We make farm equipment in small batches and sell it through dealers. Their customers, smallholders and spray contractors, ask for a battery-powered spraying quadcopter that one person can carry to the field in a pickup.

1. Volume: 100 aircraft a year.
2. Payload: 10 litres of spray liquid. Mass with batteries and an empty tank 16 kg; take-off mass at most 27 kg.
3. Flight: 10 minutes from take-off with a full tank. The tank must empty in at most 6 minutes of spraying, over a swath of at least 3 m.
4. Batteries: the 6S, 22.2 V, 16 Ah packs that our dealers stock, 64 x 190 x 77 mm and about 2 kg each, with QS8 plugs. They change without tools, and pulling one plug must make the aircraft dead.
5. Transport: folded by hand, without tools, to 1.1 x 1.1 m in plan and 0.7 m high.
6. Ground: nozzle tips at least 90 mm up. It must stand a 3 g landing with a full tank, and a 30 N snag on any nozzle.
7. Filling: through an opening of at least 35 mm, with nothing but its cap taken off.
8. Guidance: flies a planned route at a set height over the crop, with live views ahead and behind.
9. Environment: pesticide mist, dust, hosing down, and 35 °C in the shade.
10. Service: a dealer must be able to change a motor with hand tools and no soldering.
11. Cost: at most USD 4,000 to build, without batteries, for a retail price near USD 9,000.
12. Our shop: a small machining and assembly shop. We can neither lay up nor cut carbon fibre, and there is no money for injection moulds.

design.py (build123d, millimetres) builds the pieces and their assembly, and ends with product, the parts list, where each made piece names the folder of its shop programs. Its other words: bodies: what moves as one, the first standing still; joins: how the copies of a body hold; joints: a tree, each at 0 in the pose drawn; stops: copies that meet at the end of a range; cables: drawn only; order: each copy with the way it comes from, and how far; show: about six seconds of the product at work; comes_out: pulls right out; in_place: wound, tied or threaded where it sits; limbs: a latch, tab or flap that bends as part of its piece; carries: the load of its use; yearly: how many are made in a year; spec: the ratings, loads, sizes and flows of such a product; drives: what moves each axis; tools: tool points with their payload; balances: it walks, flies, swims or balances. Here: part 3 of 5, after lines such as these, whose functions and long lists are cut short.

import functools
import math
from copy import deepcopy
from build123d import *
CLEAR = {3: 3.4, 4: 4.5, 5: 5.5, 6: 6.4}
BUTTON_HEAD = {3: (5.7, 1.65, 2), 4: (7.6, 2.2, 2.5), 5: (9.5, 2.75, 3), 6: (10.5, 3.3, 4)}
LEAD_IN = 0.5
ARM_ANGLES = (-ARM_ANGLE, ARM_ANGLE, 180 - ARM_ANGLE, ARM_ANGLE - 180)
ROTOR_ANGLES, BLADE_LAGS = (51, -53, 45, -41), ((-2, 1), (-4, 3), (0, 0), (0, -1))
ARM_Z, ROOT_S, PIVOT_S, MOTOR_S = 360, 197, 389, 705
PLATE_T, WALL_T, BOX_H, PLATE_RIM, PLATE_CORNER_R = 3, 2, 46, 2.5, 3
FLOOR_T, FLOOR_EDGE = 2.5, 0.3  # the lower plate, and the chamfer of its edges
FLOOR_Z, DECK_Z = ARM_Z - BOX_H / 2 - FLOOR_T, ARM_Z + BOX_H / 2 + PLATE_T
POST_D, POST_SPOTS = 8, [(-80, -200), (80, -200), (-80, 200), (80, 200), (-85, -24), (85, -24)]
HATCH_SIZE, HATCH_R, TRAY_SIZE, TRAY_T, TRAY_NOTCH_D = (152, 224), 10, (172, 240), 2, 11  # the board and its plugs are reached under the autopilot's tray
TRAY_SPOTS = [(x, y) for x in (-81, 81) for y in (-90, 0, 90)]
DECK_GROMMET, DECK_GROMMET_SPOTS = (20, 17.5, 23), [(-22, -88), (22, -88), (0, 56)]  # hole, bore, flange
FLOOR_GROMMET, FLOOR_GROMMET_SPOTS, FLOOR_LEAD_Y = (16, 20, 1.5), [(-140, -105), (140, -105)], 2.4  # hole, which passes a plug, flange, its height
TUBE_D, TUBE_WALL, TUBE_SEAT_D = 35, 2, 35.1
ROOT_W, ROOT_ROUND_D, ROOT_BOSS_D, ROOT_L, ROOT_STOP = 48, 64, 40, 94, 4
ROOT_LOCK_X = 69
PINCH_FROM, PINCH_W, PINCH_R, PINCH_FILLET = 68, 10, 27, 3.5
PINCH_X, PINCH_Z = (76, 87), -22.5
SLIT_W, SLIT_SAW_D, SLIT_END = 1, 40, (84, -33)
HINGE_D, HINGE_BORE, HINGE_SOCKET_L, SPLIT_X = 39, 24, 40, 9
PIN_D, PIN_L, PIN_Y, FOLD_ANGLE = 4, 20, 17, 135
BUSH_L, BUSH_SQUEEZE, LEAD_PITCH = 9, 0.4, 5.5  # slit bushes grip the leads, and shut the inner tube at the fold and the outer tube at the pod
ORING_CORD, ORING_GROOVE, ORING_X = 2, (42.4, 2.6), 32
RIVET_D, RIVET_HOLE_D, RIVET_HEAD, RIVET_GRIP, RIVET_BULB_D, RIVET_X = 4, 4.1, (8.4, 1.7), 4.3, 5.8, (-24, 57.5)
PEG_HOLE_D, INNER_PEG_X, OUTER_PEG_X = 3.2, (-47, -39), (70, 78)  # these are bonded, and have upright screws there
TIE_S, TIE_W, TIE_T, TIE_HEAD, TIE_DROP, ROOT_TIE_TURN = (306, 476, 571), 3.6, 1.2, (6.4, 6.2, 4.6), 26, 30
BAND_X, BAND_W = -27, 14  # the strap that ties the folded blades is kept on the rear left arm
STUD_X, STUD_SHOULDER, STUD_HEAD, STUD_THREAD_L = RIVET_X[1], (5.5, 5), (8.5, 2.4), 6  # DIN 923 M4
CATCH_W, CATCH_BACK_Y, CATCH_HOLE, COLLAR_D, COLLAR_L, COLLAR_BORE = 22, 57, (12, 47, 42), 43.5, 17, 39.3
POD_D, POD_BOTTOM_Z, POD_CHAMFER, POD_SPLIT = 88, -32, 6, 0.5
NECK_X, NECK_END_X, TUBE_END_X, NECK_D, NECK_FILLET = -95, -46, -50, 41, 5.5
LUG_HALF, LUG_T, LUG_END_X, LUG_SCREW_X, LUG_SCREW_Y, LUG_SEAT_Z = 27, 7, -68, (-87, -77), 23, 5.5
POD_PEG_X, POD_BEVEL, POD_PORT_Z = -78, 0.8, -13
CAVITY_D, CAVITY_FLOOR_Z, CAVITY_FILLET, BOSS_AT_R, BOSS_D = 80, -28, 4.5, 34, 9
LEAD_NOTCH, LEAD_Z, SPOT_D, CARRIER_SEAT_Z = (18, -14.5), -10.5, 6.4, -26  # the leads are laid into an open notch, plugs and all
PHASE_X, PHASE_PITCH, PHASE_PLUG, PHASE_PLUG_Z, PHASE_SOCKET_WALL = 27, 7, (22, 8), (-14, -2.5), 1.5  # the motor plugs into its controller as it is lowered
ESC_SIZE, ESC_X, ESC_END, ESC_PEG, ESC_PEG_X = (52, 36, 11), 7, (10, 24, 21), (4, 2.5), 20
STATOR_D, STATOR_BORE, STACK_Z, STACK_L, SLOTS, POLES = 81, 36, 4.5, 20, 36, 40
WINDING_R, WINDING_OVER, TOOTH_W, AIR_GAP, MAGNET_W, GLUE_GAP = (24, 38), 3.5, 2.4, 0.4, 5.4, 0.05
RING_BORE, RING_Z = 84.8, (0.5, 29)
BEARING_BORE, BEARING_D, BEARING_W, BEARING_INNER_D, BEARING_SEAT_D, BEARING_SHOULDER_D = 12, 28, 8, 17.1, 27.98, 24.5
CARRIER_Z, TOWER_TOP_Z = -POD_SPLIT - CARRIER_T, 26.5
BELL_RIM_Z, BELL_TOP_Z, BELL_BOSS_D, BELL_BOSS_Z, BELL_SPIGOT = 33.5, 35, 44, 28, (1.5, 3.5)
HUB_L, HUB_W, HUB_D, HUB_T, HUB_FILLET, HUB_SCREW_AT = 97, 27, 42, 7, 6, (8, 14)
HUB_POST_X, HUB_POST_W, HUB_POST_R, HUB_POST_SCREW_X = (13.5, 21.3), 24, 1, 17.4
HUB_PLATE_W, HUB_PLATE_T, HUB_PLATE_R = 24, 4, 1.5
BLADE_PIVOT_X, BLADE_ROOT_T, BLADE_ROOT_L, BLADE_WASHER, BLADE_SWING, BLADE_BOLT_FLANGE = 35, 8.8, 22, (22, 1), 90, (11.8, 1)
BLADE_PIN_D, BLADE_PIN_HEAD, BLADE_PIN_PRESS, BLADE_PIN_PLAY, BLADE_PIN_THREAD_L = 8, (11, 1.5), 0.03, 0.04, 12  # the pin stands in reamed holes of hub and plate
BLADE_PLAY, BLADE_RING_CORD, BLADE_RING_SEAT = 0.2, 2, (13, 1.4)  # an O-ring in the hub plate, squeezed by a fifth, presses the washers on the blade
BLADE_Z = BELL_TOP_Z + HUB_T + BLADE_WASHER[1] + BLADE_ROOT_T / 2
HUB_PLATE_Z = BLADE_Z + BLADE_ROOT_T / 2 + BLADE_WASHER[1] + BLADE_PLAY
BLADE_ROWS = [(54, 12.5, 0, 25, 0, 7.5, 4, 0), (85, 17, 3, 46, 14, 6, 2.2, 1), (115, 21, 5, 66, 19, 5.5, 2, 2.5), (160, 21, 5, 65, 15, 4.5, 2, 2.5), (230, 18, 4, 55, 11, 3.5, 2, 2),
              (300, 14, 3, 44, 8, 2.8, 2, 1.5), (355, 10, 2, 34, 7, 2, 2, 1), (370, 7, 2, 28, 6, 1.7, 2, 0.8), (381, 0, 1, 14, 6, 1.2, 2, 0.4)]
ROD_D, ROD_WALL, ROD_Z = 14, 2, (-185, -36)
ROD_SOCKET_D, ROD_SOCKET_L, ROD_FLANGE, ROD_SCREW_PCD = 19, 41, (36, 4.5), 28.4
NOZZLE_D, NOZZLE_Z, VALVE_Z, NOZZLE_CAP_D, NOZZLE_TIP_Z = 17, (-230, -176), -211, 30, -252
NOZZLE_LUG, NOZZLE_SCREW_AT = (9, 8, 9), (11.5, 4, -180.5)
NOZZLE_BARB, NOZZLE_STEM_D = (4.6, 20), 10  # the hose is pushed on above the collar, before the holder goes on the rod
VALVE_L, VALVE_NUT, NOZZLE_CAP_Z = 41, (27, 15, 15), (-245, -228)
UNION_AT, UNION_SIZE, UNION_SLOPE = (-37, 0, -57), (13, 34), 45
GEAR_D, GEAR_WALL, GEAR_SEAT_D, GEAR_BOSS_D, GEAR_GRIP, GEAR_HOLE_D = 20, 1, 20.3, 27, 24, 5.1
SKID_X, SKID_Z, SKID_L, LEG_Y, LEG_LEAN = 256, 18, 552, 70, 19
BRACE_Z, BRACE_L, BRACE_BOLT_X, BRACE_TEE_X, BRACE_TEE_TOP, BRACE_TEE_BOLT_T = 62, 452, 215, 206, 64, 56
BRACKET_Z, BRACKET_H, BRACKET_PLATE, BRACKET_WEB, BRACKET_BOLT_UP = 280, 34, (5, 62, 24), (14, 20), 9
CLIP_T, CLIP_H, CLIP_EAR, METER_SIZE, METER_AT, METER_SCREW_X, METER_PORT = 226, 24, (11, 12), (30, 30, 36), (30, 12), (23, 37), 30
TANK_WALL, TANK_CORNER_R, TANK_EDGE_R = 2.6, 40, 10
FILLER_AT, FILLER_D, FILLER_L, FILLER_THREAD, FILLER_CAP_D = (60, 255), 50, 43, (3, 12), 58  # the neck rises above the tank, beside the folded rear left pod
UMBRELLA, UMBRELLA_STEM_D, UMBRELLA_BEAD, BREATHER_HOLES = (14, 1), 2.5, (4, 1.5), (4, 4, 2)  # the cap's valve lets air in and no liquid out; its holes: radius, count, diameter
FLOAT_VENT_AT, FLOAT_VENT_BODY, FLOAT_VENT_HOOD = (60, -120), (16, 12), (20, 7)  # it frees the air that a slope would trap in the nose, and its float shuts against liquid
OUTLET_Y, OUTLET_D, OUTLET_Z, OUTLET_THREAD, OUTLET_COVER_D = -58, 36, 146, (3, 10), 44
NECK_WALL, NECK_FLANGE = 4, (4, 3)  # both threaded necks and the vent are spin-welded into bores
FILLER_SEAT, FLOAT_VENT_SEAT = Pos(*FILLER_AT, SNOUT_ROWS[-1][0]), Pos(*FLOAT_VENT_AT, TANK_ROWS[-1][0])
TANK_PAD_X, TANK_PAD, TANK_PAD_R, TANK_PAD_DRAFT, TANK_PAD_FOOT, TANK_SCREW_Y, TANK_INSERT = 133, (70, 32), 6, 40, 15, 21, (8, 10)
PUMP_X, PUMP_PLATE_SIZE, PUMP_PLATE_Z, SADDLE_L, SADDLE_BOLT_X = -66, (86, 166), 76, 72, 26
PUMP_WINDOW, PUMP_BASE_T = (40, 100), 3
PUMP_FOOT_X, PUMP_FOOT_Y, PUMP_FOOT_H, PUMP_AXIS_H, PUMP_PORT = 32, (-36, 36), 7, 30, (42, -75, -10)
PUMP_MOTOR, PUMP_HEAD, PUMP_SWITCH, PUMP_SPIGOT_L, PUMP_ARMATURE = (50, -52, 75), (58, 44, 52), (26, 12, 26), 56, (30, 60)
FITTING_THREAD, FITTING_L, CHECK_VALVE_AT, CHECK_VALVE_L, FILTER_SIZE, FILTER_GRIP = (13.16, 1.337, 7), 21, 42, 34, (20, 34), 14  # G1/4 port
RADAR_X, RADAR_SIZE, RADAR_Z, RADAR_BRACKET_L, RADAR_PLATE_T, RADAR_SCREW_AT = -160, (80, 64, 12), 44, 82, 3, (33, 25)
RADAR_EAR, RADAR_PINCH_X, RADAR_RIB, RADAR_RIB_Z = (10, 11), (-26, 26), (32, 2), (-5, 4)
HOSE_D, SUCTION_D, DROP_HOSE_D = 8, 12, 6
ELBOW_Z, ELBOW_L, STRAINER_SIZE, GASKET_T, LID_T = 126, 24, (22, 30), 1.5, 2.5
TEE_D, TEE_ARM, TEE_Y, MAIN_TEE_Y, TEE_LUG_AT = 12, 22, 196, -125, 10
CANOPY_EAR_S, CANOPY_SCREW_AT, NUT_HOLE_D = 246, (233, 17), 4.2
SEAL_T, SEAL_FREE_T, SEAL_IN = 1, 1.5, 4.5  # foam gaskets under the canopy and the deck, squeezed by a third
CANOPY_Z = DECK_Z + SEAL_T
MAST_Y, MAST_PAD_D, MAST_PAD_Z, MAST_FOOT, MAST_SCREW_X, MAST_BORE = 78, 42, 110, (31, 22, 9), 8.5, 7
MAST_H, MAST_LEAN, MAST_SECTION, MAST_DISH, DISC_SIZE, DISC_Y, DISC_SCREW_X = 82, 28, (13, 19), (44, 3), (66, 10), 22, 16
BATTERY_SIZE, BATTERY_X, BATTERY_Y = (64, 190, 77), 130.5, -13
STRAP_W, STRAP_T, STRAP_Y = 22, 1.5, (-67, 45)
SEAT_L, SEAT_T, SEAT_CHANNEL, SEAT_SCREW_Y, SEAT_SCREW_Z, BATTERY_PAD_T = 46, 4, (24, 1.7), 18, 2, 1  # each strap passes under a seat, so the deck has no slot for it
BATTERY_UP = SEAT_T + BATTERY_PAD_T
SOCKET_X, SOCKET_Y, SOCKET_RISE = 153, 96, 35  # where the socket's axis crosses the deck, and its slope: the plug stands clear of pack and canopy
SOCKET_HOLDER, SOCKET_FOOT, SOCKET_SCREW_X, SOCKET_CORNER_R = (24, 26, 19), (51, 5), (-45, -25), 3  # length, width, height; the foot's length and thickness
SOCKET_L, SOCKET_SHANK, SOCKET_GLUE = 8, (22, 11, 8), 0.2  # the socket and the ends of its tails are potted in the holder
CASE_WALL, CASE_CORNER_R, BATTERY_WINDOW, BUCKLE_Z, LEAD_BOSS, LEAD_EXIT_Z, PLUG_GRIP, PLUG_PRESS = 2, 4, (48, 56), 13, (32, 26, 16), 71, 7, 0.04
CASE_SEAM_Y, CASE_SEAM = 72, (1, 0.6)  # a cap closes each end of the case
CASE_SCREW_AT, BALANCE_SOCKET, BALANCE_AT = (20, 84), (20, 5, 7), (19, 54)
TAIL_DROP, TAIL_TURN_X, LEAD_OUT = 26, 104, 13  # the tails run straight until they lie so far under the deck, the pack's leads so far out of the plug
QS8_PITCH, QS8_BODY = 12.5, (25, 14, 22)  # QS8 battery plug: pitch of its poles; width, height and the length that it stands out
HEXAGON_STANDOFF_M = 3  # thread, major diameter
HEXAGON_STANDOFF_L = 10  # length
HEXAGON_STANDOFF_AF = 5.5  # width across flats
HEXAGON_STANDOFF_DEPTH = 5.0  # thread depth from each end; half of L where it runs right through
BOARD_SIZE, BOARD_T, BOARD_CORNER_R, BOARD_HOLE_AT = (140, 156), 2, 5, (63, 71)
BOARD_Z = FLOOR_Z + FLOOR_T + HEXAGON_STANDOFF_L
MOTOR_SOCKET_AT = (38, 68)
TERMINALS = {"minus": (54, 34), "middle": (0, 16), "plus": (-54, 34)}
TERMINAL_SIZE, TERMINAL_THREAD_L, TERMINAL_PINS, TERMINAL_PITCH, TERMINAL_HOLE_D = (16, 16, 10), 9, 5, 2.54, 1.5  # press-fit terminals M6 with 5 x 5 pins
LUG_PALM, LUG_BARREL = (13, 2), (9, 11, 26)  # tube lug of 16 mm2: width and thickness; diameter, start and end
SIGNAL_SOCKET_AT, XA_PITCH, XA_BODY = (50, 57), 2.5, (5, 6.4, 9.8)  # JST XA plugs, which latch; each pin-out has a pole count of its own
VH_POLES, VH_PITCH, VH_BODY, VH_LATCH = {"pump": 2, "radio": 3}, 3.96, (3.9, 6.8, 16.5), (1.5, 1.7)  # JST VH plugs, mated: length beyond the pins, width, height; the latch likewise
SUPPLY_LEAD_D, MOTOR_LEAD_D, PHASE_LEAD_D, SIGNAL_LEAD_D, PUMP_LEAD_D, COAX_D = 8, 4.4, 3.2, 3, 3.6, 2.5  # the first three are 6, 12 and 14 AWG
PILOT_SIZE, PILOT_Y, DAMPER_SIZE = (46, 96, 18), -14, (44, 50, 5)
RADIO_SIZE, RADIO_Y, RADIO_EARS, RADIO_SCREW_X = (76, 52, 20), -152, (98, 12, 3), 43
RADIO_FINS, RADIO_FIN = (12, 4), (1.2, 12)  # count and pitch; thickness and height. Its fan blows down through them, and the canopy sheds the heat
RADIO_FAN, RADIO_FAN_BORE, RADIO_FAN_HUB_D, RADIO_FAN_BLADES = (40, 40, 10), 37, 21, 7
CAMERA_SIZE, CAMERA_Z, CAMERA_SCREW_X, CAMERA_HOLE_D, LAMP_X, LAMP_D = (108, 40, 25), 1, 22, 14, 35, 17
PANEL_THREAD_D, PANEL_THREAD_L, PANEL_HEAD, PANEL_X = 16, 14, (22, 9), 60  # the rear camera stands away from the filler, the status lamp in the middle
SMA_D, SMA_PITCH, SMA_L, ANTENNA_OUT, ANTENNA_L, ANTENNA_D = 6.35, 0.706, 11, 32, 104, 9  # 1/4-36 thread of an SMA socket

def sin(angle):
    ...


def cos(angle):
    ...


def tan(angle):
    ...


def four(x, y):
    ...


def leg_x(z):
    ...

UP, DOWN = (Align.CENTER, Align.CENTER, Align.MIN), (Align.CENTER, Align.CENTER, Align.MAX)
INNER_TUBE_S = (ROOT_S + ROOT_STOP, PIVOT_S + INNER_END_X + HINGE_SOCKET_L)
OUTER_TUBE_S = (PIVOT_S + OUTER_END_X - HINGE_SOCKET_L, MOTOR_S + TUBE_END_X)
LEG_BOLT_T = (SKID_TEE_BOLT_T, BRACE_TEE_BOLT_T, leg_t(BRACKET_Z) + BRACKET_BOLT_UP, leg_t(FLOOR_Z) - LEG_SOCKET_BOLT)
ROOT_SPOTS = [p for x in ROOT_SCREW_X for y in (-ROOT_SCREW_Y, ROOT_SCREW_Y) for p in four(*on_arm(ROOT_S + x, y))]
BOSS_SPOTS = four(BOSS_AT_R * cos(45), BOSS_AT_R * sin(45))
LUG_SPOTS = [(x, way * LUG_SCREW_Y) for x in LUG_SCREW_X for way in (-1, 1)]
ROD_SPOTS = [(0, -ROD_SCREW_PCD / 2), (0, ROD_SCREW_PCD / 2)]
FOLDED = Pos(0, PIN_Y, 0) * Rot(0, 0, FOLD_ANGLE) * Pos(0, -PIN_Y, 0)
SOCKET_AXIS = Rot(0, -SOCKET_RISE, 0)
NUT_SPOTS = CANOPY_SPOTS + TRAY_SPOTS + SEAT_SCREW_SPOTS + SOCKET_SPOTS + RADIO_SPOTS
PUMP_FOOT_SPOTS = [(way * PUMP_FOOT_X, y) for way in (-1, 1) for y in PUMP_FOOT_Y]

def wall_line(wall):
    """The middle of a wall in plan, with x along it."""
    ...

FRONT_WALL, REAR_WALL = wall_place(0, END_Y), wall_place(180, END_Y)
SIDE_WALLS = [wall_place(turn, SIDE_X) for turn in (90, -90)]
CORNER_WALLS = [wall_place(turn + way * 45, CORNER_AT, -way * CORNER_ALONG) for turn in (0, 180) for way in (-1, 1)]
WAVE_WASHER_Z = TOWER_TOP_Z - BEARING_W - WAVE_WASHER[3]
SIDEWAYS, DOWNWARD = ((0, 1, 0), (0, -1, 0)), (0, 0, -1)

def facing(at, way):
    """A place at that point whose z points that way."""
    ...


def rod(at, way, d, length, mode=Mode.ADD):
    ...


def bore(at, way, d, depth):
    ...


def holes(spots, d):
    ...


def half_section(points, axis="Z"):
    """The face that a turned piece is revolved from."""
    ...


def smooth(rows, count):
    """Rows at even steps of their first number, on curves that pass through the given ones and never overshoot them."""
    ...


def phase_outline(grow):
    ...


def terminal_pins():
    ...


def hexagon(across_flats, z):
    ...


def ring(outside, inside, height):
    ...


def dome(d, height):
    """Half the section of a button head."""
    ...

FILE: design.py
def make_hexagon_standoff_standoff():
    up = (Align.CENTER, Align.CENTER, Align.MIN)
    with BuildPart() as standoff:
        Cylinder(0.59 * HEXAGON_STANDOFF_AF, HEXAGON_STANDOFF_L, align=up)
        chamfer(standoff.edges().filter_by(GeomType.CIRCLE), 0.08 * HEXAGON_STANDOFF_AF)  # turned ends, which cut the hexagon's corners
        with BuildSketch():
            RegularPolygon(HEXAGON_STANDOFF_AF / 2, 6, major_radius=False, rotation=30)
        extrude(amount=HEXAGON_STANDOFF_L, mode=Mode.INTERSECT)
        with Locations((0, 0, 0), (0, 0, HEXAGON_STANDOFF_L - HEXAGON_STANDOFF_DEPTH)):
            Cylinder(HEXAGON_STANDOFF_M / 2, HEXAGON_STANDOFF_DEPTH, align=up, mode=Mode.SUBTRACT)  # threads, at their major diameter
    return standoff.part


def make_broaching_nut():
    knurl_r = NUT_HOLE_D / 2 + 0.04  # the knurl is 4.7 across and cuts its own splines
    with BuildPart() as nut:
        revolve(half_section([(1.5, -1.5), (knurl_r, -1.5), (knurl_r, 0), (2.8, 0), (2.8, 1.5), (1.5, 1.5)]), Axis.Z)
    return nut.part


def make_closed_insert(size, d):
    with BuildPart() as insert:
        Cylinder(size[0] / 2 + 0.04, size[1], align=DOWN)  # the knurl is 0.6 wider and lies in the wall
        Cylinder(d / 2, size[1] - 1.5, align=DOWN, mode=Mode.SUBTRACT)
    return insert.part


def make_hinge_pin():
    with BuildPart() as pin:
        Cylinder(PIN_D / 2, PIN_L, align=UP)
        chamfer(pin.edges().filter_by(GeomType.CIRCLE), 0.4)
    return pin.part


def make_rivet():
    r, back = RIVET_D / 2, -RIVET_GRIP
    with BuildPart() as rivet:
        revolve(dome(*RIVET_HEAD), Axis.Z)
        revolve(half_section([(0, 0), (r, 0), (r, back), (RIVET_BULB_D / 2, back - 0.2), (RIVET_BULB_D / 2, back - r), (r, back - 0.8 * RIVET_D), (0, back - 0.8 * RIVET_D)]), Axis.Z)
        bore((0, 0, 0.5), (0, 0, 1), 2.4, RIVET_HEAD[1])
    return rivet.part


def make_o_ring(inside, cord):
    with BuildPart() as seal:
        Torus((inside + cord) / 2, cord / 2)
    return seal.part


def make_grommet(hole, inside, flange, panel):
    """A nylon snap bushing: four slit fingers catch under the plate."""
    r = hole / 2
    with BuildPart() as grommet:
        revolve(half_section([(inside / 2, -panel - 3), (r - 0.4, -panel - 3), (r + 0.4, -panel - 0.4), (r + 0.4, -panel), (r, -panel), (r, 0), (flange / 2, 0), (flange / 2, 1.2), (inside / 2 + 0.6, 1.2),
                              (inside / 2, 0.6)]), Axis.Z)
        with PolarLocations(r, 4):
            Box(4, 1.5, hole, align=DOWN, mode=Mode.SUBTRACT)
    return grommet.part


def lead_holes(leads):
    """Holes as (x, y, diameter). A knife cut runs from each to the rim, and closes again"""
    for x, y, d in leads:
        bore((x, y, -BUSH_L), (0, 0, 1), d, 3 * BUSH_L)


def make_floor_grommet(*leads):
    hole, flange, height = FLOOR_GROMMET
    with BuildPart() as grommet:
        rod((0, 0, 0), DOWNWARD, hole + BUSH_SQUEEZE, FLOOR_T)
        rod((0, 0, 0), (0, 0, 1), flange, height)
        rod((0, 0, -FLOOR_T), DOWNWARD, hole + 2, height)
        lead_holes(leads)
    return grommet.part


def make_lead_bush(beside):
    """The arm's three leads pass in a row, so far beside the middle."""
    with BuildPart() as bush:
        Cylinder((TUBE_D + BUSH_SQUEEZE) / 2 - TUBE_WALL, BUSH_L, align=UP)
        chamfer(bush.edges().filter_by(GeomType.CIRCLE), LEAD_IN)
        lead_holes([(beside, -LEAD_PITCH, MOTOR_LEAD_D), (beside, 0, SIGNAL_LEAD_D), (beside, LEAD_PITCH, MOTOR_LEAD_D)])
    return bush.part


def make_stowing_strap():
    with BuildPart() as strap:
        with BuildSketch(Plane.YZ):
            for grow, mode in ((STRAP_T, Mode.ADD), (0, Mode.SUBTRACT)):
                Ellipse(HINGE_D / 2 + RIVET_HEAD[1] + 0.1 + grow, HINGE_D / 2 + grow, mode=mode)
        extrude(amount=BAND_W / 2, both=True)
    return strap.part


def make_cable_tie(tube_d, drop):
    """Closed round a tube along x and a hose that hangs under it."""
    slant = math.degrees(math.asin((tube_d - HOSE_D) / 2 / drop))
    with BuildPart() as tie:
        with BuildSketch(Plane.YZ):
            for grow, mode in ((TIE_T, Mode.ADD), (0, Mode.SUBTRACT)):
                big, small = tube_d / 2 + grow, HOSE_D / 2 + grow
                flank = [(big * cos(slant), -big * sin(slant)), (small * cos(slant), -drop - small * sin(slant))]
                with BuildLine():
                    Line(*flank)
                    mirror(about=Plane.YZ)
                    for (x, y), crown in zip(flank, (big, -drop - small)):
                        ThreePointArc((x, y), (0, crown), (-x, y))
                make_face(mode=mode)
        extrude(amount=TIE_W / 2, both=True)
        with Locations((0, 0, -drop - (HOSE_D + TIE_T) / 2)):
            Box(*TIE_HEAD, align=DOWN)
    return tie.part


# ---------------------------------------------------------------- bought drive parts


def make_stator_core():
    with BuildPart() as core:
        with BuildSketch(Plane.XY.offset(STACK_Z)):
            Circle(STATOR_D / 2)
            with PolarLocations(0, SLOTS, start_angle=180 / SLOTS):
                (near, far), gap = WINDING_R, [r * tan(180 / SLOTS) - TOOTH_W / 2 for r in WINDING_R]
                flank = [(near - 0.5, gap[0]), (far + 0.5, gap[1]), (far + 1, 0.9), (STATOR_D / 2 + 1, 0.9)]
                Polygon(*((x, -y) for x, y in flank), *flank[::-1], align=None, mode=Mode.SUBTRACT)
            Circle(STATOR_BORE / 2, mode=Mode.SUBTRACT)
        extrude(amount=STACK_L)
    return core.part


def make_stator_winding():
    near, far = WINDING_R
    with BuildPart() as winding:
        with BuildSketch(Plane.XY.offset(STACK_Z - WINDING_OVER)):
            with PolarLocations(0, SLOTS):
                flank = [(r, r * tan(180 / SLOTS) - 0.4) for r in WINDING_R]  # the cooling air passes between the coils
                Polygon(*((x, -y) for x, y in flank), *flank[::-1], align=None)
        extrude(amount=STACK_L + 2 * WINDING_OVER)
        with PolarLocations((near + far) / 2, SLOTS):
            with Locations((0, 0, STACK_Z)):
                Box(far - near + 1, TOOTH_W + 0.1, STACK_L, align=UP, mode=Mode.SUBTRACT)
        with Locations((0, 0, STACK_Z - WINDING_OVER)):
            add(ring(2 * PHASE_X + 7, 2 * PHASE_X - 4, 2))  # the coils' ends, tied in a ring
    return winding.part


def make_magnet_ring():
    with BuildPart() as rotor:
        with Locations((0, 0, RING_Z[0])):
            add(ring(POD_D, RING_BORE, RING_Z[1] - RING_Z[0]))
        with PolarLocations(STATOR_D / 2 + AIR_GAP, POLES):
            with Locations((0, 0, STACK_Z)):
                Box((RING_BORE - STATOR_D) / 2, MAGNET_W, STACK_L, align=(Align.MIN, Align.CENTER, Align.MIN))
    return rotor.part


def make_motor_controller():
    with BuildPart() as controller:
        Box(*ESC_SIZE, align=UP)
        fillet(controller.edges().filter_by(Axis.Z), 4)
        with Locations((-ESC_SIZE[0] / 2, 0, 0)):
            Box(*ESC_END, align=(Align.MIN, Align.CENTER, Align.MIN))  # capacitors and the ends of the leads
        for way in (-1, 1):
            rod((way * ESC_PEG_X, 0, 0), DOWNWARD, ESC_PEG[0] - 0.1, ESC_PEG[1] - LEAD_IN)
        mouth = CARRIER_Z - PHASE_SOCKET_WALL - CAVITY_FLOOR_Z
        with BuildSketch(Pos(-ESC_X, 0, 0) * Plane.XY):
            add(phase_outline(PHASE_SOCKET_WALL))
        extrude(amount=mouth)
        with BuildSketch(Pos(-ESC_X, 0, mouth) * Plane.XY):
            add(phase_outline(-PLUG_PRESS / 2))
        extrude(amount=-PLUG_GRIP, mode=Mode.SUBTRACT)
    return controller.part


def make_phase_plug():
    with BuildPart() as plug:
        with BuildSketch(Plane.XY.offset(PHASE_PLUG_Z[0])):
            add(phase_outline(0))
        extrude(amount=PHASE_PLUG_Z[1] - PHASE_PLUG_Z[0])
        chamfer(plug.edges().group_by(Axis.Z)[0], 2 * LEAD_IN)
    return plug.part


def blade_section(radius, edge, height, chord, angle, thickness, fullness, camber):
    points = []
    for k in range(16):
        along = (1 - cos(22.5 * k)) / 2
        half = thickness / 2 * (1 - abs(2 * along - 1) ** fullness) ** (1 / fullness) * (1.3 - 0.6 * along if camber else 1)
        back, up = chord * along, 4 * camber * along * (1 - along) + (half if k < 8 else -half)
        points.append((edge - back * cos(angle) - up * sin(angle), height - back * sin(angle) + up * cos(angle)))
    with BuildSketch(Plane.YZ.offset(radius - BLADE_PIVOT_X)) as section:
        with BuildLine():
            add(Edge.make_spline([Vector(p) for p in points], periodic=True, parameters=list(range(17))))
        make_face()
    return section.sketch


@functools.cache
def make_anticlockwise_blade():
    with BuildPart() as blade:
        loft([blade_section(*row) for row in smooth(BLADE_ROWS[:-2], 14) + BLADE_ROWS[-2:]])
        with BuildSketch() as root:
            Circle(HUB_W / 2)
            Rectangle(BLADE_ROOT_L, HUB_W, align=(Align.MIN, Align.CENTER))
            holes([(0, 0)], BLADE_PIN_D + 0.1)
        extrude(root.sketch, amount=BLADE_ROOT_T / 2, both=True)
    return blade.part


def make_clockwise_blade():
    with BuildPart() as blade:
        add(make_anticlockwise_blade())
        mirror(about=Plane.XZ, mode=Mode.REPLACE)
    return blade.part


# ---------------------------------------------------------------- bought liquid parts


def grip(d, z, height, ribs):
    """The ribbed outside of a cap that is turned by hand."""
    with BuildPart() as body:
        with BuildSketch(Plane.XY.offset(z)):
            Circle(d / 2 - 1)
            with PolarLocations(d / 2 - 1.5, ribs):
                Rectangle(3, 2.5)
        extrude(amount=height)
    return body.part


def make_nozzle_body():
    low, high = NOZZLE_Z
    with BuildPart() as body:
        rod((0, 0, low), (0, 0, 1), NOZZLE_D, high - low)
        rod((0, 0, low + 2), (0, 0, 1), NOZZLE_D + 4, 4)
        rod((0, 0, VALVE_Z), (-1, 0, 0), NOZZLE_D - 1, VALVE_L)
        with Locations(facing((0, 0, VALVE_Z), (-1, 0, 0))):
            add(grip(*VALVE_NUT, 8))
        rod((0, 0, low), DOWNWARD, NOZZLE_D - 3, 8)
        with Locations((ROD_D / 2 - 1, 0, high)):
            Box(*NOZZLE_LUG, align=(Align.MIN, Align.CENTER, Align.MAX))
        bore((0, 0, ROD_Z[0]), (0, 0, 1), ROD_D, ROD_D)
        with Locations((0, 0, ROD_Z[0])):
            Box(NOZZLE_D, SLIT_W, ROD_D, align=(Align.MIN, Align.CENTER, Align.MIN), mode=Mode.SUBTRACT)
        bore(NOZZLE_SCREW_AT, (0, -1, 0), CLEAR[3], NOZZLE_LUG[1] / 2)
        bore(NOZZLE_SCREW_AT, (0, -1, 0), 3, NOZZLE_LUG[1])
        rod((0, 0, ROD_Z[0]), (0, 0, 1), *NOZZLE_BARB)
        bore((0, 0, ROD_Z[0] + NOZZLE_BARB[1]), DOWNWARD, DROP_HOSE_D / 2, -NOZZLE_TIP_Z)
    return body.part


def make_nozzle_cap():
    low, high = NOZZLE_CAP_Z
    with BuildPart() as cap:
        rod((0, 0, low), (0, 0, 1), NOZZLE_CAP_D - 5, high - low)
        fillet(cap.edges().group_by(Axis.Z)[0], 3)
        with Locations((0, 0, high)):
            Box(5, NOZZLE_CAP_D + 2, high - low - 4, align=DOWN)
        bore((0, 0, NOZZLE_Z[0]), (0, 0, 1), NOZZLE_D, 4)
        bore((0, 0, NOZZLE_Z[0]), DOWNWARD, NOZZLE_D - 3, 8)
        bore((0, 0, high), DOWNWARD, NOZZLE_STEM_D, high - low)
    return cap.part


def make_nozzle_tip():
    """It is turned in its cap until the fan stands across the line of flight."""
    with BuildPart() as tip:
        rod((0, 0, NOZZLE_TIP_Z), (0, 0, 1), NOZZLE_D - 1, NOZZLE_CAP_Z[0] - NOZZLE_TIP_Z)
        rod((0, 0, NOZZLE_TIP_Z), (0, 0, 1), NOZZLE_STEM_D, NOZZLE_Z[0] - 8 - NOZZLE_TIP_Z)
        bore((0, 0, NOZZLE_TIP_Z), (0, 0, 1), 1.5, NOZZLE_D)
        with Locations((0, 0, NOZZLE_TIP_Z)):
            Box(NOZZLE_D, 2, 6, mode=Mode.SUBTRACT)  # the slot of the flat fan
    return tip.part


def push_in_end(at, way, tube_d, length):
    """A socket with its release collar; the tube goes in from the far end."""
    rod(at, way, tube_d + 4, length - 2.5)
    rod(at, way, tube_d + 2, length)
    rod(Vector(at) + Vector(way) * (length - 1.4), way, tube_d + 4, 1.4)


def make_hose_union():
    with BuildPart() as union:
        rod((0, 0, -5), (0, 0, 1), UNION_SIZE[0], 10)
        push_in_end((0, 0, 0), (0, 0, 1), HOSE_D, UNION_SIZE[1] / 2)
        push_in_end((0, 0, 0), DOWNWARD, DROP_HOSE_D, UNION_SIZE[1] / 2)
        Cylinder(DROP_HOSE_D / 2 - 1, UNION_SIZE[1], mode=Mode.SUBTRACT)
    return union.part


def make_hose_tee():
    with BuildPart() as tee:
        Box(TEE_D + 2, TEE_D + 2, TEE_D)
        with Locations((0, -TEE_LUG_AT, 0)):
            Box(8, 8, TEE_D)
            Cylinder(1.5, TEE_D, mode=Mode.SUBTRACT)
        ways = ((1, 0, 0), (-1, 0, 0), (0, 1, 0))
        for way in ways:
            push_in_end(Vector(way) * (TEE_D / 2), way, HOSE_D - 0.2, TEE_ARM - TEE_D / 2)
        for way in ways:
            bore((0, 0, 0), way, HOSE_D - 3 - way[1], TEE_ARM)
    return tee.part


def make_flow_meter():
    with BuildPart() as meter:
        Box(*METER_SIZE)
        fillet(meter.edges(), 3)
        for way in (-1, 1):
            push_in_end((0, 0, 0), (0, 0, way), HOSE_D, METER_PORT)
        Cylinder(HOSE_D / 2 - 1.5, 2 * METER_PORT, mode=Mode.SUBTRACT)
        for x in METER_SCREW_X:
            bore((x - METER_AT[0], -METER_SIZE[1] / 2, 0), (0, 1, 0), 3, 7)
    return meter.part


def make_pump_case():
    """The origin lies on the motor's axis, over the middle of the plate."""
    d, front, rear = PUMP_MOTOR
    port_x, port_y, port_z = PUMP_PORT
    with BuildPart() as pump:
        with Locations((0, front, 0)):
            Box(*PUMP_HEAD, align=(Align.CENTER, Align.MAX, Align.CENTER))
        fillet(pump.edges().filter_by(Axis.Y), 12)
        rod((0, front, 0), (0, 1, 0), d, rear - front)
        fillet(pump.edges().group_by(Axis.Y)[-1], 5)
        with Locations((0, front - PUMP_HEAD[1], -7)):
            Box(*PUMP_SWITCH, align=(Align.CENTER, Align.MAX, Align.CENTER))  # pressure switch
        for x, z in four(20, 17):
            rod((x, front - PUMP_HEAD[1], z), (0, -1, 0), 7, 2.5)
        with Locations((0, 0, PUMP_FOOT_H - PUMP_AXIS_H)):
            Box(2 * PUMP_FOOT_X + 14, PUMP_FOOT_Y[1] - PUMP_FOOT_Y[0] + 14, PUMP_BASE_T, align=UP)
        for x, y in PUMP_FOOT_SPOTS:
            rod((x, y, -PUMP_AXIS_H), (0, 0, 1), 12, PUMP_FOOT_H)
            bore((x, y, -PUMP_AXIS_H), (0, 0, 1), 4, PUMP_FOOT_H + PUMP_BASE_T)
        rod((-port_x, port_y, port_z), (1, 0, 0), 19, 2 * port_x)
        rod((port_x, port_y, port_z), (1, 0, 0), SUCTION_D, PUMP_SPIGOT_L)
        bore((-port_x, port_y, port_z), (1, 0, 0), HOSE_D - 2, 2 * port_x + PUMP_SPIGOT_L)
        bore((-port_x, port_y, port_z), (1, 0, 0), FITTING_THREAD[0], FITTING_THREAD[2] + 2)
        bore((0, -PUMP_ARMATURE[1] / 2 - 0.2, 0), (0, 1, 0), PUMP_ARMATURE[0] + 1, PUMP_ARMATURE[1] + 0.4)
        bore((0, front, 0), (0, 1, 0), 6.06, rear - front)
    return pump.part


def make_pump_rotor():
    with BuildPart() as rotor:
        rod((0, -PUMP_ARMATURE[1] / 2, 0), (0, 1, 0), *PUMP_ARMATURE)
        rod((0, PUMP_MOTOR[1] + 1, 0), (0, 1, 0), 6, PUMP_MOTOR[2] - PUMP_MOTOR[1] - 2)
    return rotor.part


def make_pump_fitting():
    with BuildPart() as fitting:
        extrude(hexagon(16, 0), amount=5.5)
        Cylinder(6.9, FITTING_L - 2.5, align=UP)
        Cylinder(FITTING_THREAD[0] / 2, FITTING_THREAD[2], align=DOWN)
        Cylinder(3, 2 * FITTING_L, mode=Mode.SUBTRACT)
        bore((0, 0, 2.5), (0, 0, 1), HOSE_D, FITTING_L)
    return fitting.part


def make_check_valve():
    with BuildPart() as valve:
        rod((0, 0, 2.5), (0, 0, 1), HOSE_D, CHECK_VALVE_AT)
        rod((0, 0, CHECK_VALVE_AT - 8), (0, 0, 1), 15, CHECK_VALVE_L - 4)
        push_in_end((0, 0, CHECK_VALVE_AT), (0, 0, 1), HOSE_D, CHECK_VALVE_L)
        bore((0, 0, 0), (0, 0, 1), HOSE_D - 3, CHECK_VALVE_AT + CHECK_VALVE_L)
    return valve.part


def make_suction_filter():
    with BuildPart() as body:
        Cylinder(FILTER_SIZE[0] / 2, FILTER_SIZE[1] - 8, align=UP)
        push_in_end((0, 0, 0), (0, 0, 1), SUCTION_D, FILTER_SIZE[1])
        bore((0, 0, 0), (0, 0, 1), SUCTION_D - 4, FILTER_SIZE[1])
        bore((0, 0, 0), (0, 0, 1), SUCTION_D, FILTER_GRIP)
    return body.part


def make_tank_neck(d, length):
    """The origin lies in the mouth, and the tank toward -z."""
    with BuildPart() as neck:
        Cylinder(d / 2, length, align=DOWN)
        rod((0, 0, -length), (0, 0, 1), d + 2 * NECK_FLANGE[0], NECK_FLANGE[1])
        rod((0, 0, -length), DOWNWARD, d - NECK_WALL, TANK_WALL)
        bore((0, 0, 0), DOWNWARD, d - 2 * NECK_WALL, 2 * length)
    return neck.part


def make_float_vent():
    """The origin lies on the tank's roof. The float and its seat inside are not drawn"""
    with BuildPart() as vent:
        Cylinder(FLOAT_VENT_BODY[0] / 2, FLOAT_VENT_BODY[1], align=DOWN)
        Cylinder(FLOAT_VENT_HOOD[0] / 2 + NECK_FLANGE[0], NECK_FLANGE[1], align=UP)
        Cylinder(FLOAT_VENT_HOOD[0] / 2, FLOAT_VENT_HOOD[1], align=UP)
        fillet(vent.edges().group_by(Axis.Z)[-1], 1)
        bore((0, 0, 0), DOWNWARD, FLOAT_VENT_BODY[0] - NECK_WALL, FLOAT_VENT_BODY[1])
    return vent.part


def make_filler_cap():
    with BuildPart() as cap:
        add(grip(FILLER_CAP_D, -FILLER_THREAD[1], FILLER_THREAD[1] + GASKET_T + LID_T, 16))
        bore((0, 0, GASKET_T), DOWNWARD, FILLER_D, FILLER_D)
        bore((0, 0, GASKET_T), (0, 0, 1), UMBRELLA_STEM_D, LID_T)
        with PolarLocations(*BREATHER_HOLES[:2]):
            bore((0, 0, GASKET_T), (0, 0, 1), BREATHER_HOLES[2], LID_T)
    return cap.part


def make_breather_valve():
    """The origin lies on the underside of the cap's lid."""
    with BuildPart() as valve:
        Cone(UMBRELLA[0] / 4, UMBRELLA[0] / 2, UMBRELLA[1], align=DOWN)
        Cylinder(UMBRELLA_STEM_D / 2, LID_T, align=UP)
        with Locations((0, 0, LID_T)):
            Cone(UMBRELLA_BEAD[0] / 2, UMBRELLA_STEM_D / 2, UMBRELLA_BEAD[1], align=UP)
    return valve.part


def make_outlet_cover():
    drop = ELBOW_Z - OUTLET_Z
    with BuildPart() as cover:
        add(grip(OUTLET_COVER_D, -GASKET_T - LID_T, OUTLET_THREAD[1] + GASKET_T + LID_T, 12))
        bore((0, 0, -GASKET_T), (0, 0, 1), OUTLET_D, OUTLET_D)
        rod((0, 0, -GASKET_T), (0, 0, 1), *STRAINER_SIZE)
        rod((0, 0, 0), DOWNWARD, SUCTION_D + 6, 9 - drop)
        push_in_end((0, 0, drop), (0, 1, 0), SUCTION_D, ELBOW_L)
        bore((0, 0, 0), (0, 0, 1), STRAINER_SIZE[0] - 3, STRAINER_SIZE[1] - 3)
        with BuildSketch(Plane.XY.offset(1)):
            with PolarLocations(STRAINER_SIZE[0] / 2, 12):
                Rectangle(5, 1)
        extrude(amount=STRAINER_SIZE[1] - 6, mode=Mode.SUBTRACT)
        bore((0, 0, 0), DOWNWARD, SUCTION_D - 4, 4 - drop)
        bore((0, 0, drop), (0, 1, 0), SUCTION_D - 3.5, ELBOW_L)
    return cover.part


# ---------------------------------------------------------------- bought electrics


def rounded_box(size, r):
    with BuildPart() as box:
        Box(*size, align=UP)
        fillet(box.edges().filter_by(Axis.Z), r)
        fillet(box.edges().group_by(Axis.Z)[-1], min(r, size[2] / 4) / 2)
    return box.part


def make_battery_case():
    width, length, height = BATTERY_SIZE
    with BuildPart() as case:
        Box(*BATTERY_SIZE, align=UP)
        fillet(case.edges().filter_by(Axis.Y), CASE_CORNER_R)
        chamfer(case.faces().filter_by(Axis.Y).edges(), 1)
        with BuildSketch(*(Plane.XZ.offset(way * CASE_SEAM_Y) for way in (-1, 1))):
            with Locations((0, height / 2)):
                Rectangle(2 * width, 2 * height)
                RectangleRounded(width - 2 * CASE_SEAM[1], height - 2 * CASE_SEAM[1], CASE_CORNER_R - CASE_SEAM[1], mode=Mode.SUBTRACT)
        extrude(amount=CASE_SEAM[0] / 2, both=True, mode=Mode.SUBTRACT)
        with Locations((0, length / 2 - 2, height - 0.5)):
            Box(LEAD_BOSS[0], LEAD_BOSS[1] + 2, LEAD_BOSS[2], align=(Align.CENTER, Align.MIN, Align.MAX))
        add(make_battery_cells(), mode=Mode.SUBTRACT)
        with BuildSketch(Plane.XZ.offset(length / 2)):
            with Locations((0, height / 2)):
                RectangleRounded(*BATTERY_WINDOW, 9)
        extrude(amount=-CASE_WALL, mode=Mode.SUBTRACT)
    return case.part


def make_battery_cells():
    with BuildPart() as cells:
        with Locations((0, 0, CASE_WALL)):
            Box(*(v - 2 * CASE_WALL for v in BATTERY_SIZE), align=UP)
    return cells.part

def make_case_screw():
    with BuildPart() as screw:
        revolve(dome(*BUTTON_HEAD[3][:2]), Axis.Z)  # the head alone
    return screw.part


def make_balance_socket():
    with BuildPart() as socket:
        Box(*BALANCE_SOCKET, align=(Align.CENTER, Align.MIN, Align.CENTER))
        with Locations((0, 1, 0)):
            Box(BALANCE_SOCKET[0] - 2, BALANCE_SOCKET[1], BALANCE_SOCKET[2] - 2, align=(Align.CENTER, Align.MIN, Align.CENTER), mode=Mode.SUBTRACT)
    return socket.part


def make_battery_strap():
    """The origin lies on the deck; the strap passes under a seat."""
    top = BATTERY_UP + BATTERY_SIZE[2]
    with BuildPart() as strap:
        with BuildSketch(Plane.XZ):
            for grow, mode in ((STRAP_T, Mode.ADD), (0, Mode.SUBTRACT)):
                with BuildSketch(mode=mode) as loop:
                    with Locations((0, (top + SEAT_CHANNEL[1]) / 2)):
                        Rectangle(BATTERY_SIZE[0] + 2 * grow, top - SEAT_CHANNEL[1] + 2 * grow)
                    fillet(loop.vertices().group_by(Axis.Y)[-1], CASE_CORNER_R + grow)
        extrude(amount=STRAP_W / 2, both=True)
        with BuildSketch(Plane.YZ.offset(BATTERY_SIZE[0] / 2 + STRAP_T)):  # buckle
            with Locations((0, BUCKLE_Z)):
                RectangleRounded(STRAP_W + 6, 12, 4)
                RectangleRounded(STRAP_W - 2, 6, 2, mode=Mode.SUBTRACT)
        extrude(amount=STRAP_T)
    return strap.part


def plug_outline(width, height, minus):
    """A power plug seen along its pins: two cut corners key it, on the side of its minus pole (1 or -1)."""
    with BuildSketch() as outline:
        Rectangle(width, height)
        chamfer(outline.vertices().filter_by(lambda v: v.X * minus > 0), height / 4)
    return outline.sketch


def make_deck_socket():
    """The origin lies in the mouth; the plug comes from +x."""
    width, height, _ = QS8_BODY
    with BuildPart() as socket:
        with BuildSketch(Plane.YZ):
            add(plug_outline(width, height, 1))
        extrude(amount=SOCKET_L, dir=(-1, 0, 0))
        with BuildSketch(Plane.YZ.offset(-SOCKET_L)):
            RectangleRounded(*SOCKET_SHANK[:2], SOCKET_CORNER_R)
        extrude(amount=SOCKET_SHANK[2], dir=(-1, 0, 0))
        with BuildSketch(Plane.YZ):
            add(plug_outline(width - 3, height - 3, 1))
        extrude(amount=PLUG_GRIP, dir=(-1, 0, 0), mode=Mode.SUBTRACT)
    return socket.part


def make_supply_terminal():
    with BuildPart() as terminal:
        Box(*TERMINAL_SIZE, align=UP)
        with terminal_pins():
            Cylinder(TERMINAL_HOLE_D / 2 + 0.015, BOARD_T + 1, align=DOWN)
        bore((0, 0, TERMINAL_SIZE[2]), DOWNWARD, 6, TERMINAL_THREAD_L)
    return terminal.part


def make_supply_lug():
    """The lead leaves toward +x."""
    (width, thickness), (d, start, end) = LUG_PALM, LUG_BARREL
    with BuildPart() as lug:
        with BuildSketch():
            Circle(width / 2)
            Polygon((0, -width / 2), (start + 2, -d / 3), (start + 2, d / 3), (0, width / 2), align=None)
            holes([(0, 0)], CLEAR[6])
        extrude(amount=thickness)
        rod((start, 0, d / 2), (1, 0, 0), d, end - start)
    return lug.part


def make_board_socket(body, pitch, hole_d):
    """The origin lies on the board between the two pins; the plug comes from +x."""
    width, length, height, _ = body
    with BuildPart() as socket:
        with Locations((-2.5, 0, 0)):
            Box(length + 2.5, width, height, align=(Align.MIN, Align.CENTER, Align.MIN))
        with BuildSketch(Plane.YZ.offset(length)):
            with Locations((0, height / 2)):
                add(plug_outline(width - 2, height - 2, -1))
        extrude(amount=-PLUG_GRIP, mode=Mode.SUBTRACT)
        for way in (-1, 1):
            rod((0, way * pitch / 2, 0), DOWNWARD, hole_d - 0.2, BOARD_T + 1)
    return socket.part


def make_power_plug(width, height, length, rim, minus):
    """The origin lies in the socket's mouth; the leads leave toward +x."""
    with BuildPart() as plug:
        with BuildSketch(Plane.YZ):
            add(plug_outline(width, height, minus))
        extrude(amount=length, dir=(1, 0, 0))
        with BuildSketch(Plane.YZ):
            add(plug_outline(width - 2 * rim + PLUG_PRESS, height - 2 * rim + PLUG_PRESS, minus))
        extrude(amount=PLUG_GRIP, dir=(-1, 0, 0))
    return plug.part


def make_signal_plug(poles):
    with BuildPart() as plug:
        Box(XA_BODY[0] + (poles - 1) * XA_PITCH, XA_BODY[1], 7, align=UP)
        Box(XA_BODY[0] + (poles - 1) * XA_PITCH - 1.5, XA_BODY[1] - 1.5, XA_BODY[2], align=UP)
    return plug.part


def make_supply_plug(poles):
    with BuildPart() as plug:
        Box(VH_BODY[0] + (poles - 1) * VH_PITCH, *VH_BODY[1:], align=UP)
        with Locations((0, (VH_BODY[1] + VH_LATCH[1]) / 2, 0)):
            Box(VH_LATCH[0] + (poles - 1) * VH_PITCH, VH_LATCH[1], VH_BODY[2], align=UP)
    return plug.part


def make_autopilot():
    with BuildPart() as pilot:
        add(rounded_box(PILOT_SIZE, 4))
        with Locations((0, 0, PILOT_SIZE[2])):
            add(rounded_box((38, 38, 14), 3))  # the cube with the inertial sensors
    return pilot.part


def make_radio():
    with BuildPart() as radio:
        add(rounded_box(RADIO_SIZE, 4))
        with BuildSketch():
            SlotOverall(*RADIO_EARS[:2])
            holes([(-RADIO_SCREW_X, 0), (RADIO_SCREW_X, 0)], CLEAR[3])
        extrude(amount=RADIO_EARS[2])
        with Locations((0, 0, RADIO_SIZE[2])), GridLocations(1, RADIO_FINS[1], 1, RADIO_FINS[0]):
            Box(RADIO_SIZE[0] - 6, *RADIO_FIN, align=UP)
    return radio.part


def make_radio_fan():
    """Frame and impeller are drawn as one"""
    with BuildPart() as fan:
        with BuildSketch():
            RectangleRounded(*RADIO_FAN[:2], 3)
            Circle(RADIO_FAN_BORE / 2, mode=Mode.SUBTRACT)
            Circle(RADIO_FAN_HUB_D / 2)
        extrude(amount=RADIO_FAN[2])
        with Locations((0, 0, RADIO_FAN[2] / 2)), PolarLocations((RADIO_FAN_BORE + RADIO_FAN_HUB_D) / 4, RADIO_FAN_BLADES):
            Box((RADIO_FAN_BORE - RADIO_FAN_HUB_D) / 2 + 2, RADIO_FAN[2] - 1, 0.8, rotation=(45, 0, 0))
    return fan.part


def make_radar():
    with BuildPart() as radar:
        add(rounded_box(RADAR_SIZE, 6))
        for x, y in four(*RADAR_SCREW_AT):
            bore((x, y, 0), (0, 0, 1), 3, 8)
    return radar.part


def make_camera_case():
    with BuildPart() as camera:
        with BuildSketch():
            RectangleRounded(*CAMERA_SIZE[:2], 11)
        extrude(amount=CAMERA_SIZE[2])
        chamfer(camera.edges().group_by(Axis.Z)[-1], 3)
        rod((0, 0, CAMERA_SIZE[2]), (0, 0, 1), 15, 3)
        bore((0, 0, CAMERA_SIZE[2] + 1), (0, 0, 1), 10, 3)
        for way in (-1, 1):
            bore((way * LAMP_X, 0, CAMERA_SIZE[2]), DOWNWARD, LAMP_D + 5, 1)
            bore((way * LAMP_X, 0, CAMERA_SIZE[2]), DOWNWARD, LAMP_D, 4)
            bore((way * CAMERA_SCREW_X, 0, 0), (0, 0, 1), 3, 8)
    return camera.part


def make_lamp_lens():
    with BuildPart() as lens:
        Cylinder(LAMP_D / 2, 5, align=UP)
        fillet(lens.edges().group_by(Axis.Z)[-1], 2)
    return lens.part


def make_panel_unit(lens_d):
    with BuildPart() as unit:
        Cylinder(PANEL_HEAD[0] / 2, PANEL_HEAD[1], align=UP)
        fillet(unit.edges().group_by(Axis.Z)[-1], 3)
        Cylinder(PANEL_THREAD_D / 2, PANEL_THREAD_L, align=DOWN)
        rod((0, 0, PANEL_HEAD[1]), (0, 0, 1), lens_d, 1)
    return unit.part


def make_antenna_socket():
    """The flange lies behind the wall, whose inner face is z = 0."""
    with BuildPart() as socket:
        extrude(hexagon(8, -2), amount=2)
        Cylinder(SMA_D / 2, SMA_L, align=UP)
        Cylinder(2, 9, align=DOWN)
    return socket.part


def make_antenna():
    """Screwed on along z; the whip hangs toward -y."""
    with BuildPart() as antenna:
        rod((0, 0, SMA_L - 5), (0, 0, 1), ANTENNA_D + 1, 10)
        rod((0, 0, SMA_L), (0, 0, 1), ANTENNA_D - 2, WALL_T + ANTENNA_OUT - SMA_L)
        with BuildPart() as whip:
            rod((0, ANTENNA_D / 2, WALL_T + ANTENNA_OUT), (0, -1, 0), ANTENNA_D, ANTENNA_L + ANTENNA_D / 2)
            fillet(whip.edges().filter_by(GeomType.CIRCLE), 2.5)
        bore((0, 0, SMA_L), DOWNWARD, SMA_D, 5)
    return antenna.part


def make_satellite_disc():
    with BuildPart() as disc:
        Cylinder(DISC_SIZE[0] / 2, DISC_SIZE[1], align=UP)
        fillet(disc.edges().group_by(Axis.Z)[-1], 4)
        chamfer(disc.edges().group_by(Axis.Z)[0], 2)
        for way in (-1, 1):
            bore((way * DISC_SCREW_X, 0, 0), (0, 0, 1), 3, 8)
    return disc.part


# ---------------------------------------------------------------- places


def each(frames, *places):
    return [frame * place for frame in frames for place in places]


def level(spots, z, way=(0, 0, 1)):
    return [facing((x, y, z), way) for x, y in spots]


def point(frame, *at):
    return (frame * Pos(*at)).position


def heading(frame, way):
    return point(frame, *way) - frame.position


ALONG_X, UPWARD = Rot(0, 90, 0), (0, 0, 1)
HALVES = [Rot(0, 0, 0), Rot(0, 0, 180)]
QUARTERS = four(1, 1)
HANDS = [x * y for x, y in QUARTERS]  # 1 where the rotor turns anticlockwise
ARMS = [Rot(0, 0, angle) * Pos(0, 0, ARM_Z) for angle in ARM_ANGLES]
ROOTS, FOLDS, PODS = (each(ARMS, Pos(s, 0, 0)) for s in (ROOT_S, PIVOT_S, MOTOR_S))
ROTORS = [pod * Rot(0, 0, turn - angle) for pod, turn, angle in zip(PODS, ROTOR_ANGLES, ARM_ANGLES)]
BLADES = [rotor * half * Pos(BLADE_PIVOT_X, 0, BLADE_Z) * Rot(0, 0, lag) for rotor, lags in zip(ROTORS, BLADE_LAGS) for half, lag in zip(HALVES, lags)]
SKIDS = each(HALVES, Pos(SKID_X, 0, SKID_Z) * Rot(0, -LEG_LEAN, 0))
LEGS = each(SKIDS, Pos(0, -LEG_Y, 0), Pos(0, LEG_Y, 0))
BRACKETS = each(HALVES, *(Pos(leg_x(BRACKET_Z), way * LEG_Y, BRACKET_Z) for way in (-1, 1)))
CROSS_BOLTS = [place for k, leg in enumerate(LEGS) for place in (*(leg * facing((0, 0, t), (0, 1 if k % 2 else -1, 0)) for t in LEG_BOLT_T), leg * ALONG_X)]
BRACE_BOLTS = [facing((x, y, BRACE_Z), (0, y, 0)) for x, y in four(BRACE_BOLT_X, LEG_Y)]
CLIP, RADAR, PUMP = LEGS[3] * Pos(0, 0, CLIP_T), Pos(RADAR_X, -LEG_Y, BRACE_Z), Pos(PUMP_X, 0, PUMP_PLATE_Z + PLATE_T + PUMP_AXIS_H)
METER = CLIP * Pos(*METER_AT)
PINCHES = [(CLIP * facing((-GEAR_BOSS_D / 2 - 4, 0, 0), (0, 1, 0)), CLIP_EAR[0]), *((RADAR * facing((x, 0, GEAR_BOSS_D / 2 + 4), (0, -1, 0)), RADAR_EAR[0]) for x in RADAR_PINCH_X)]
PUMP_OUTLET = PUMP * facing((-PUMP_PORT[0], *PUMP_PORT[1:]), (-1, 0, 0))
FILTER = PUMP * facing((PUMP_PORT[0] + PUMP_SPIGOT_L - FILTER_GRIP, *PUMP_PORT[1:]), (1, 0, 0))
FILLER, OUTLET, MAST = FILLER_SEAT * Pos(0, 0, FILLER_L), Pos(0, OUTLET_Y, OUTLET_Z), Pos(0, MAST_Y, CANOPY_Z + MAST_PAD_Z)
TANK_SCREWS = each(HALVES, *(facing((TANK_PAD_X, a * LEG_Y + b * TANK_SCREW_Y, BRACKET_Z), (1, 0, 0)) for a, b in QUARTERS))
UNION = facing(UNION_AT, (-cos(UNION_SLOPE), 0, sin(UNION_SLOPE)))
BOARD_TOP_Z, AVIONICS_Z = BOARD_Z + BOARD_T, DECK_Z + DAMPER_SIZE[2]
MOTOR_SOCKETS = [Pos(x, y, BOARD_TOP_Z) * Rot(0, 0, math.copysign(90, y)) for x, y in four(*MOTOR_SOCKET_AT)]
TERMINAL_TOPS = {name: Pos(*at, BOARD_TOP_Z + TERMINAL_SIZE[2]) for name, at in TERMINALS.items()}
TAIL_BEND = (SOCKET_X - TAIL_DROP / tan(SOCKET_RISE), DECK_Z - TAIL_DROP)
LUG_ANGLE = math.degrees(math.atan2(SOCKET_Y + QS8_PITCH / 2 - TERMINALS["minus"][1], TAIL_BEND[0] - TERMINALS["minus"][0]))
# By side (1 is left) and pole (1 is the rear one): the left pack's minus and plus, then the right pack's minus and plus
LUGS = {(1, 1): TERMINAL_TOPS["minus"] * Rot(0, 0, LUG_ANGLE), (1, -1): TERMINAL_TOPS["middle"],
        (-1, -1): TERMINAL_TOPS["middle"] * Pos(0, 0, LUG_PALM[1]) * HALVES[1], (-1, 1): TERMINAL_TOPS["plus"] * Rot(0, 0, 180 - LUG_ANGLE)}
SOCKET_HOLDERS = [Pos(side * SOCKET_X, SOCKET_Y, DECK_Z) * half for side, half in zip((1, -1), HALVES)]
DECK_SOCKETS = each(SOCKET_HOLDERS, SOCKET_AXIS * Pos(SOCKET_HOLDER[0] + SOCKET_L, 0, 0))
BATTERIES = [Pos(side * BATTERY_X, BATTERY_Y, DECK_Z + BATTERY_UP) for side in (1, -1)]
CAMERA = FRONT_WALL * Pos(0, CAMERA_Z, WALL_T)
UNDER_DECK = Pos(0, 0, DECK_Z - PLATE_T - SEAL_FREE_T)
GASKET_FREE_T = 1.8

PLACES = {
    "Lower plate": [Pos(0, 0, FLOOR_Z)],
    "Upper plate": [Pos(0, 0, DECK_Z - PLATE_T)],
    "Front wall": [FRONT_WALL],
    "Rear wall": [REAR_WALL],
    "Side wall": SIDE_WALLS,
    "Corner wall": CORNER_WALLS,
    "End gasket": [UNDER_DECK * wall_line(wall) for wall in (FRONT_WALL, REAR_WALL)],
    "Side gasket": [UNDER_DECK * wall_line(wall) for wall in SIDE_WALLS],
    "Frame post": level(POST_SPOTS, FLOOR_Z + FLOOR_T),
    "Floor screw": level(ROOT_SPOTS + POST_SPOTS, FLOOR_Z, DOWNWARD),
    "Deck screw": level(ROOT_SPOTS + POST_SPOTS, DECK_Z),
    "Autopilot tray": [Pos(0, 0, DECK_Z)],
    "Tray screw": level(TRAY_SPOTS, DECK_Z + TRAY_T),
    "Deck grommet": level(DECK_GROMMET_SPOTS, DECK_Z + TRAY_T),
    "Floor grommet": level(FLOOR_GROMMET_SPOTS[1:], FLOOR_Z + FLOOR_T),
    "Meter grommet": level(FLOOR_GROMMET_SPOTS[:1], FLOOR_Z + FLOOR_T),
    "Broaching nut": level(NUT_SPOTS, DECK_Z - PLATE_T, DOWNWARD),
    "Root clamp": ROOTS,
    "Root lock screw": each(ROOTS, *(facing((ROOT_LOCK_X, way[1] * ROOT_BOSS_D / 2, 0), way) for way in SIDEWAYS)),
    "Root pinch screw": each(ROOTS, *(facing((x, PINCH_W / 2, PINCH_Z), (0, 1, 0)) for x in PINCH_X)),
    "Inner tube": each(ARMS, Pos(INNER_TUBE_S[0], 0, 0)),
    "Inner hinge": FOLDS,
    "Fold catch": each(FOLDS, FOLDED),
    "Inner rivet": each(FOLDS, *(facing((RIVET_X[0], way[1] * HINGE_D / 2, 0), way) for way in SIDEWAYS)),
    "Inner peg screw": each(FOLDS, *(Pos(x, 0, COLLAR_D / 2) for x in INNER_PEG_X)),
    "Stowing strap": [FOLDS[1] * Pos(BAND_X, 0, 0)],
    "Hinge pin": each(FOLDS, Pos(0, PIN_Y, -PIN_L / 2)),
    "Outer hinge": FOLDS,
    "Fold bush": each(ARMS, Pos(INNER_TUBE_S[1] - BUSH_L, 0, 0) * ALONG_X * Rot(0, 0, 90)),
    "Outer rivet": each(FOLDS, facing((RIVET_X[1], -HINGE_D / 2, 0), (0, -1, 0))),
    "Catch stud": each(FOLDS, facing((STUD_X, HINGE_D / 2, 0), (0, 1, 0))),
    "Outer peg screw": each(FOLDS, *(Pos(x, 0, HINGE_D / 2) for x in OUTER_PEG_X)),
    "Lock sleeve": FOLDS,
    "Sleeve O-ring": each(FOLDS, Pos(ORING_X, 0, 0) * ALONG_X),
    "Outer tube": each(ARMS, Pos(OUTER_TUBE_S[0], 0, 0)),
    "Tube bush": each(PODS, Pos(TUBE_END_X - BUSH_L, 0, 0) * ALONG_X),
    "Root tie": [arm * Pos(TIE_S[0], 0, 0) * Rot(hand * ROOT_TIE_TURN, 0, 0) for arm, hand in zip(ARMS, HANDS)],
    "Arm tie": each(ARMS, *(Pos(s, 0, 0) for s in TIE_S[1:])),
    "Pod tray": PODS,
    "Pod cap": PODS,
    "Lug screw": each(PODS, *level(LUG_SPOTS, LUG_SEAT_Z)),
    "Pod peg screw": each(PODS, Pos(POD_PEG_X, 0, NECK_D / 2)),
    "Port screw": each(PODS, facing((POD_D / 2, 0, POD_PORT_Z), (1, 0, 0))),
    "Motor controller": each(PODS, Pos(ESC_X, 0, CAVITY_FLOOR_Z)),
    "Stator carrier": PODS,
    "Carrier screw": each(PODS, *level(BOSS_SPOTS, CARRIER_SEAT_Z, DOWNWARD)),
    "Stator core": PODS,
    "Stator winding": PODS,
    "Phase plug": PODS,
    "Bearing outer ring": each(PODS, Pos(0, 0, CARRIER_Z), Pos(0, 0, TOWER_TOP_Z - BEARING_W)),
    "Bearing inner ring": each(PODS, Pos(0, 0, CARRIER_Z), Pos(0, 0, TOWER_TOP_Z - BEARING_W)),
    "Bearing spacer": each(ROTORS, Pos(0, 0, CARRIER_Z + BEARING_W)),
    "Wave washer": each(PODS, Pos(0, 0, WAVE_WASHER_Z)),
    "Motor shaft": ROTORS,
    "Shaft washer": each(ROTORS, facing((0, 0, CARRIER_Z), DOWNWARD)),
    "Shaft screw": each(ROTORS, facing((0, 0, CARRIER_Z - 1), DOWNWARD)),
    "Bell cap": ROTORS,
    "Magnet ring": ROTORS,
    "Hub": each(ROTORS, Pos(0, 0, BELL_TOP_Z)),
    "Blade pin": each(ROTORS, *each(HALVES, Pos(BLADE_PIVOT_X, 0, BELL_TOP_Z))),
    "Hub screw": each(ROTORS, *level(four(*HUB_SCREW_AT), BELL_TOP_Z + HUB_T)),
    "Hub plate": each(ROTORS, Pos(0, 0, HUB_PLATE_Z)),
    "Hub plate screw": each(ROTORS, *each(HALVES, Pos(HUB_POST_SCREW_X, 0, HUB_PLATE_Z + HUB_PLATE_T))),
    "Clockwise blade": [blade for k, blade in enumerate(BLADES) if HANDS[k // 2] < 0],
    "Anticlockwise blade": [blade for k, blade in enumerate(BLADES) if HANDS[k // 2] > 0],
    "Lower blade washer": each(BLADES, Pos(0, 0, -BLADE_ROOT_T / 2 - BLADE_WASHER[1])),
    "Upper blade washer": each(BLADES, Pos(0, 0, BLADE_ROOT_T / 2)),
    "Blade O-ring": each(BLADES, Pos(0, 0, HUB_PLATE_Z - BLADE_Z + (BLADE_RING_SEAT[1] - BLADE_PLAY) / 2)),
    "Blade bolt": each(BLADES, Pos(0, 0, HUB_PLATE_Z + HUB_PLATE_T - BLADE_Z)),
    "Rod socket": PODS,
    "Rod screw": each(PODS, *level(ROD_SPOTS, POD_BOTTOM_Z - ROD_FLANGE[1], DOWNWARD)),
    "Drop rod": PODS,
    "Nozzle body": PODS,
    "Nozzle cap": PODS,
    "Nozzle tip": [pod * Rot(0, 0, -angle) for pod, angle in zip(PODS, ARM_ANGLES)],
    "Nozzle screw": each(PODS, facing(NOZZLE_SCREW_AT, (0, 1, 0))),
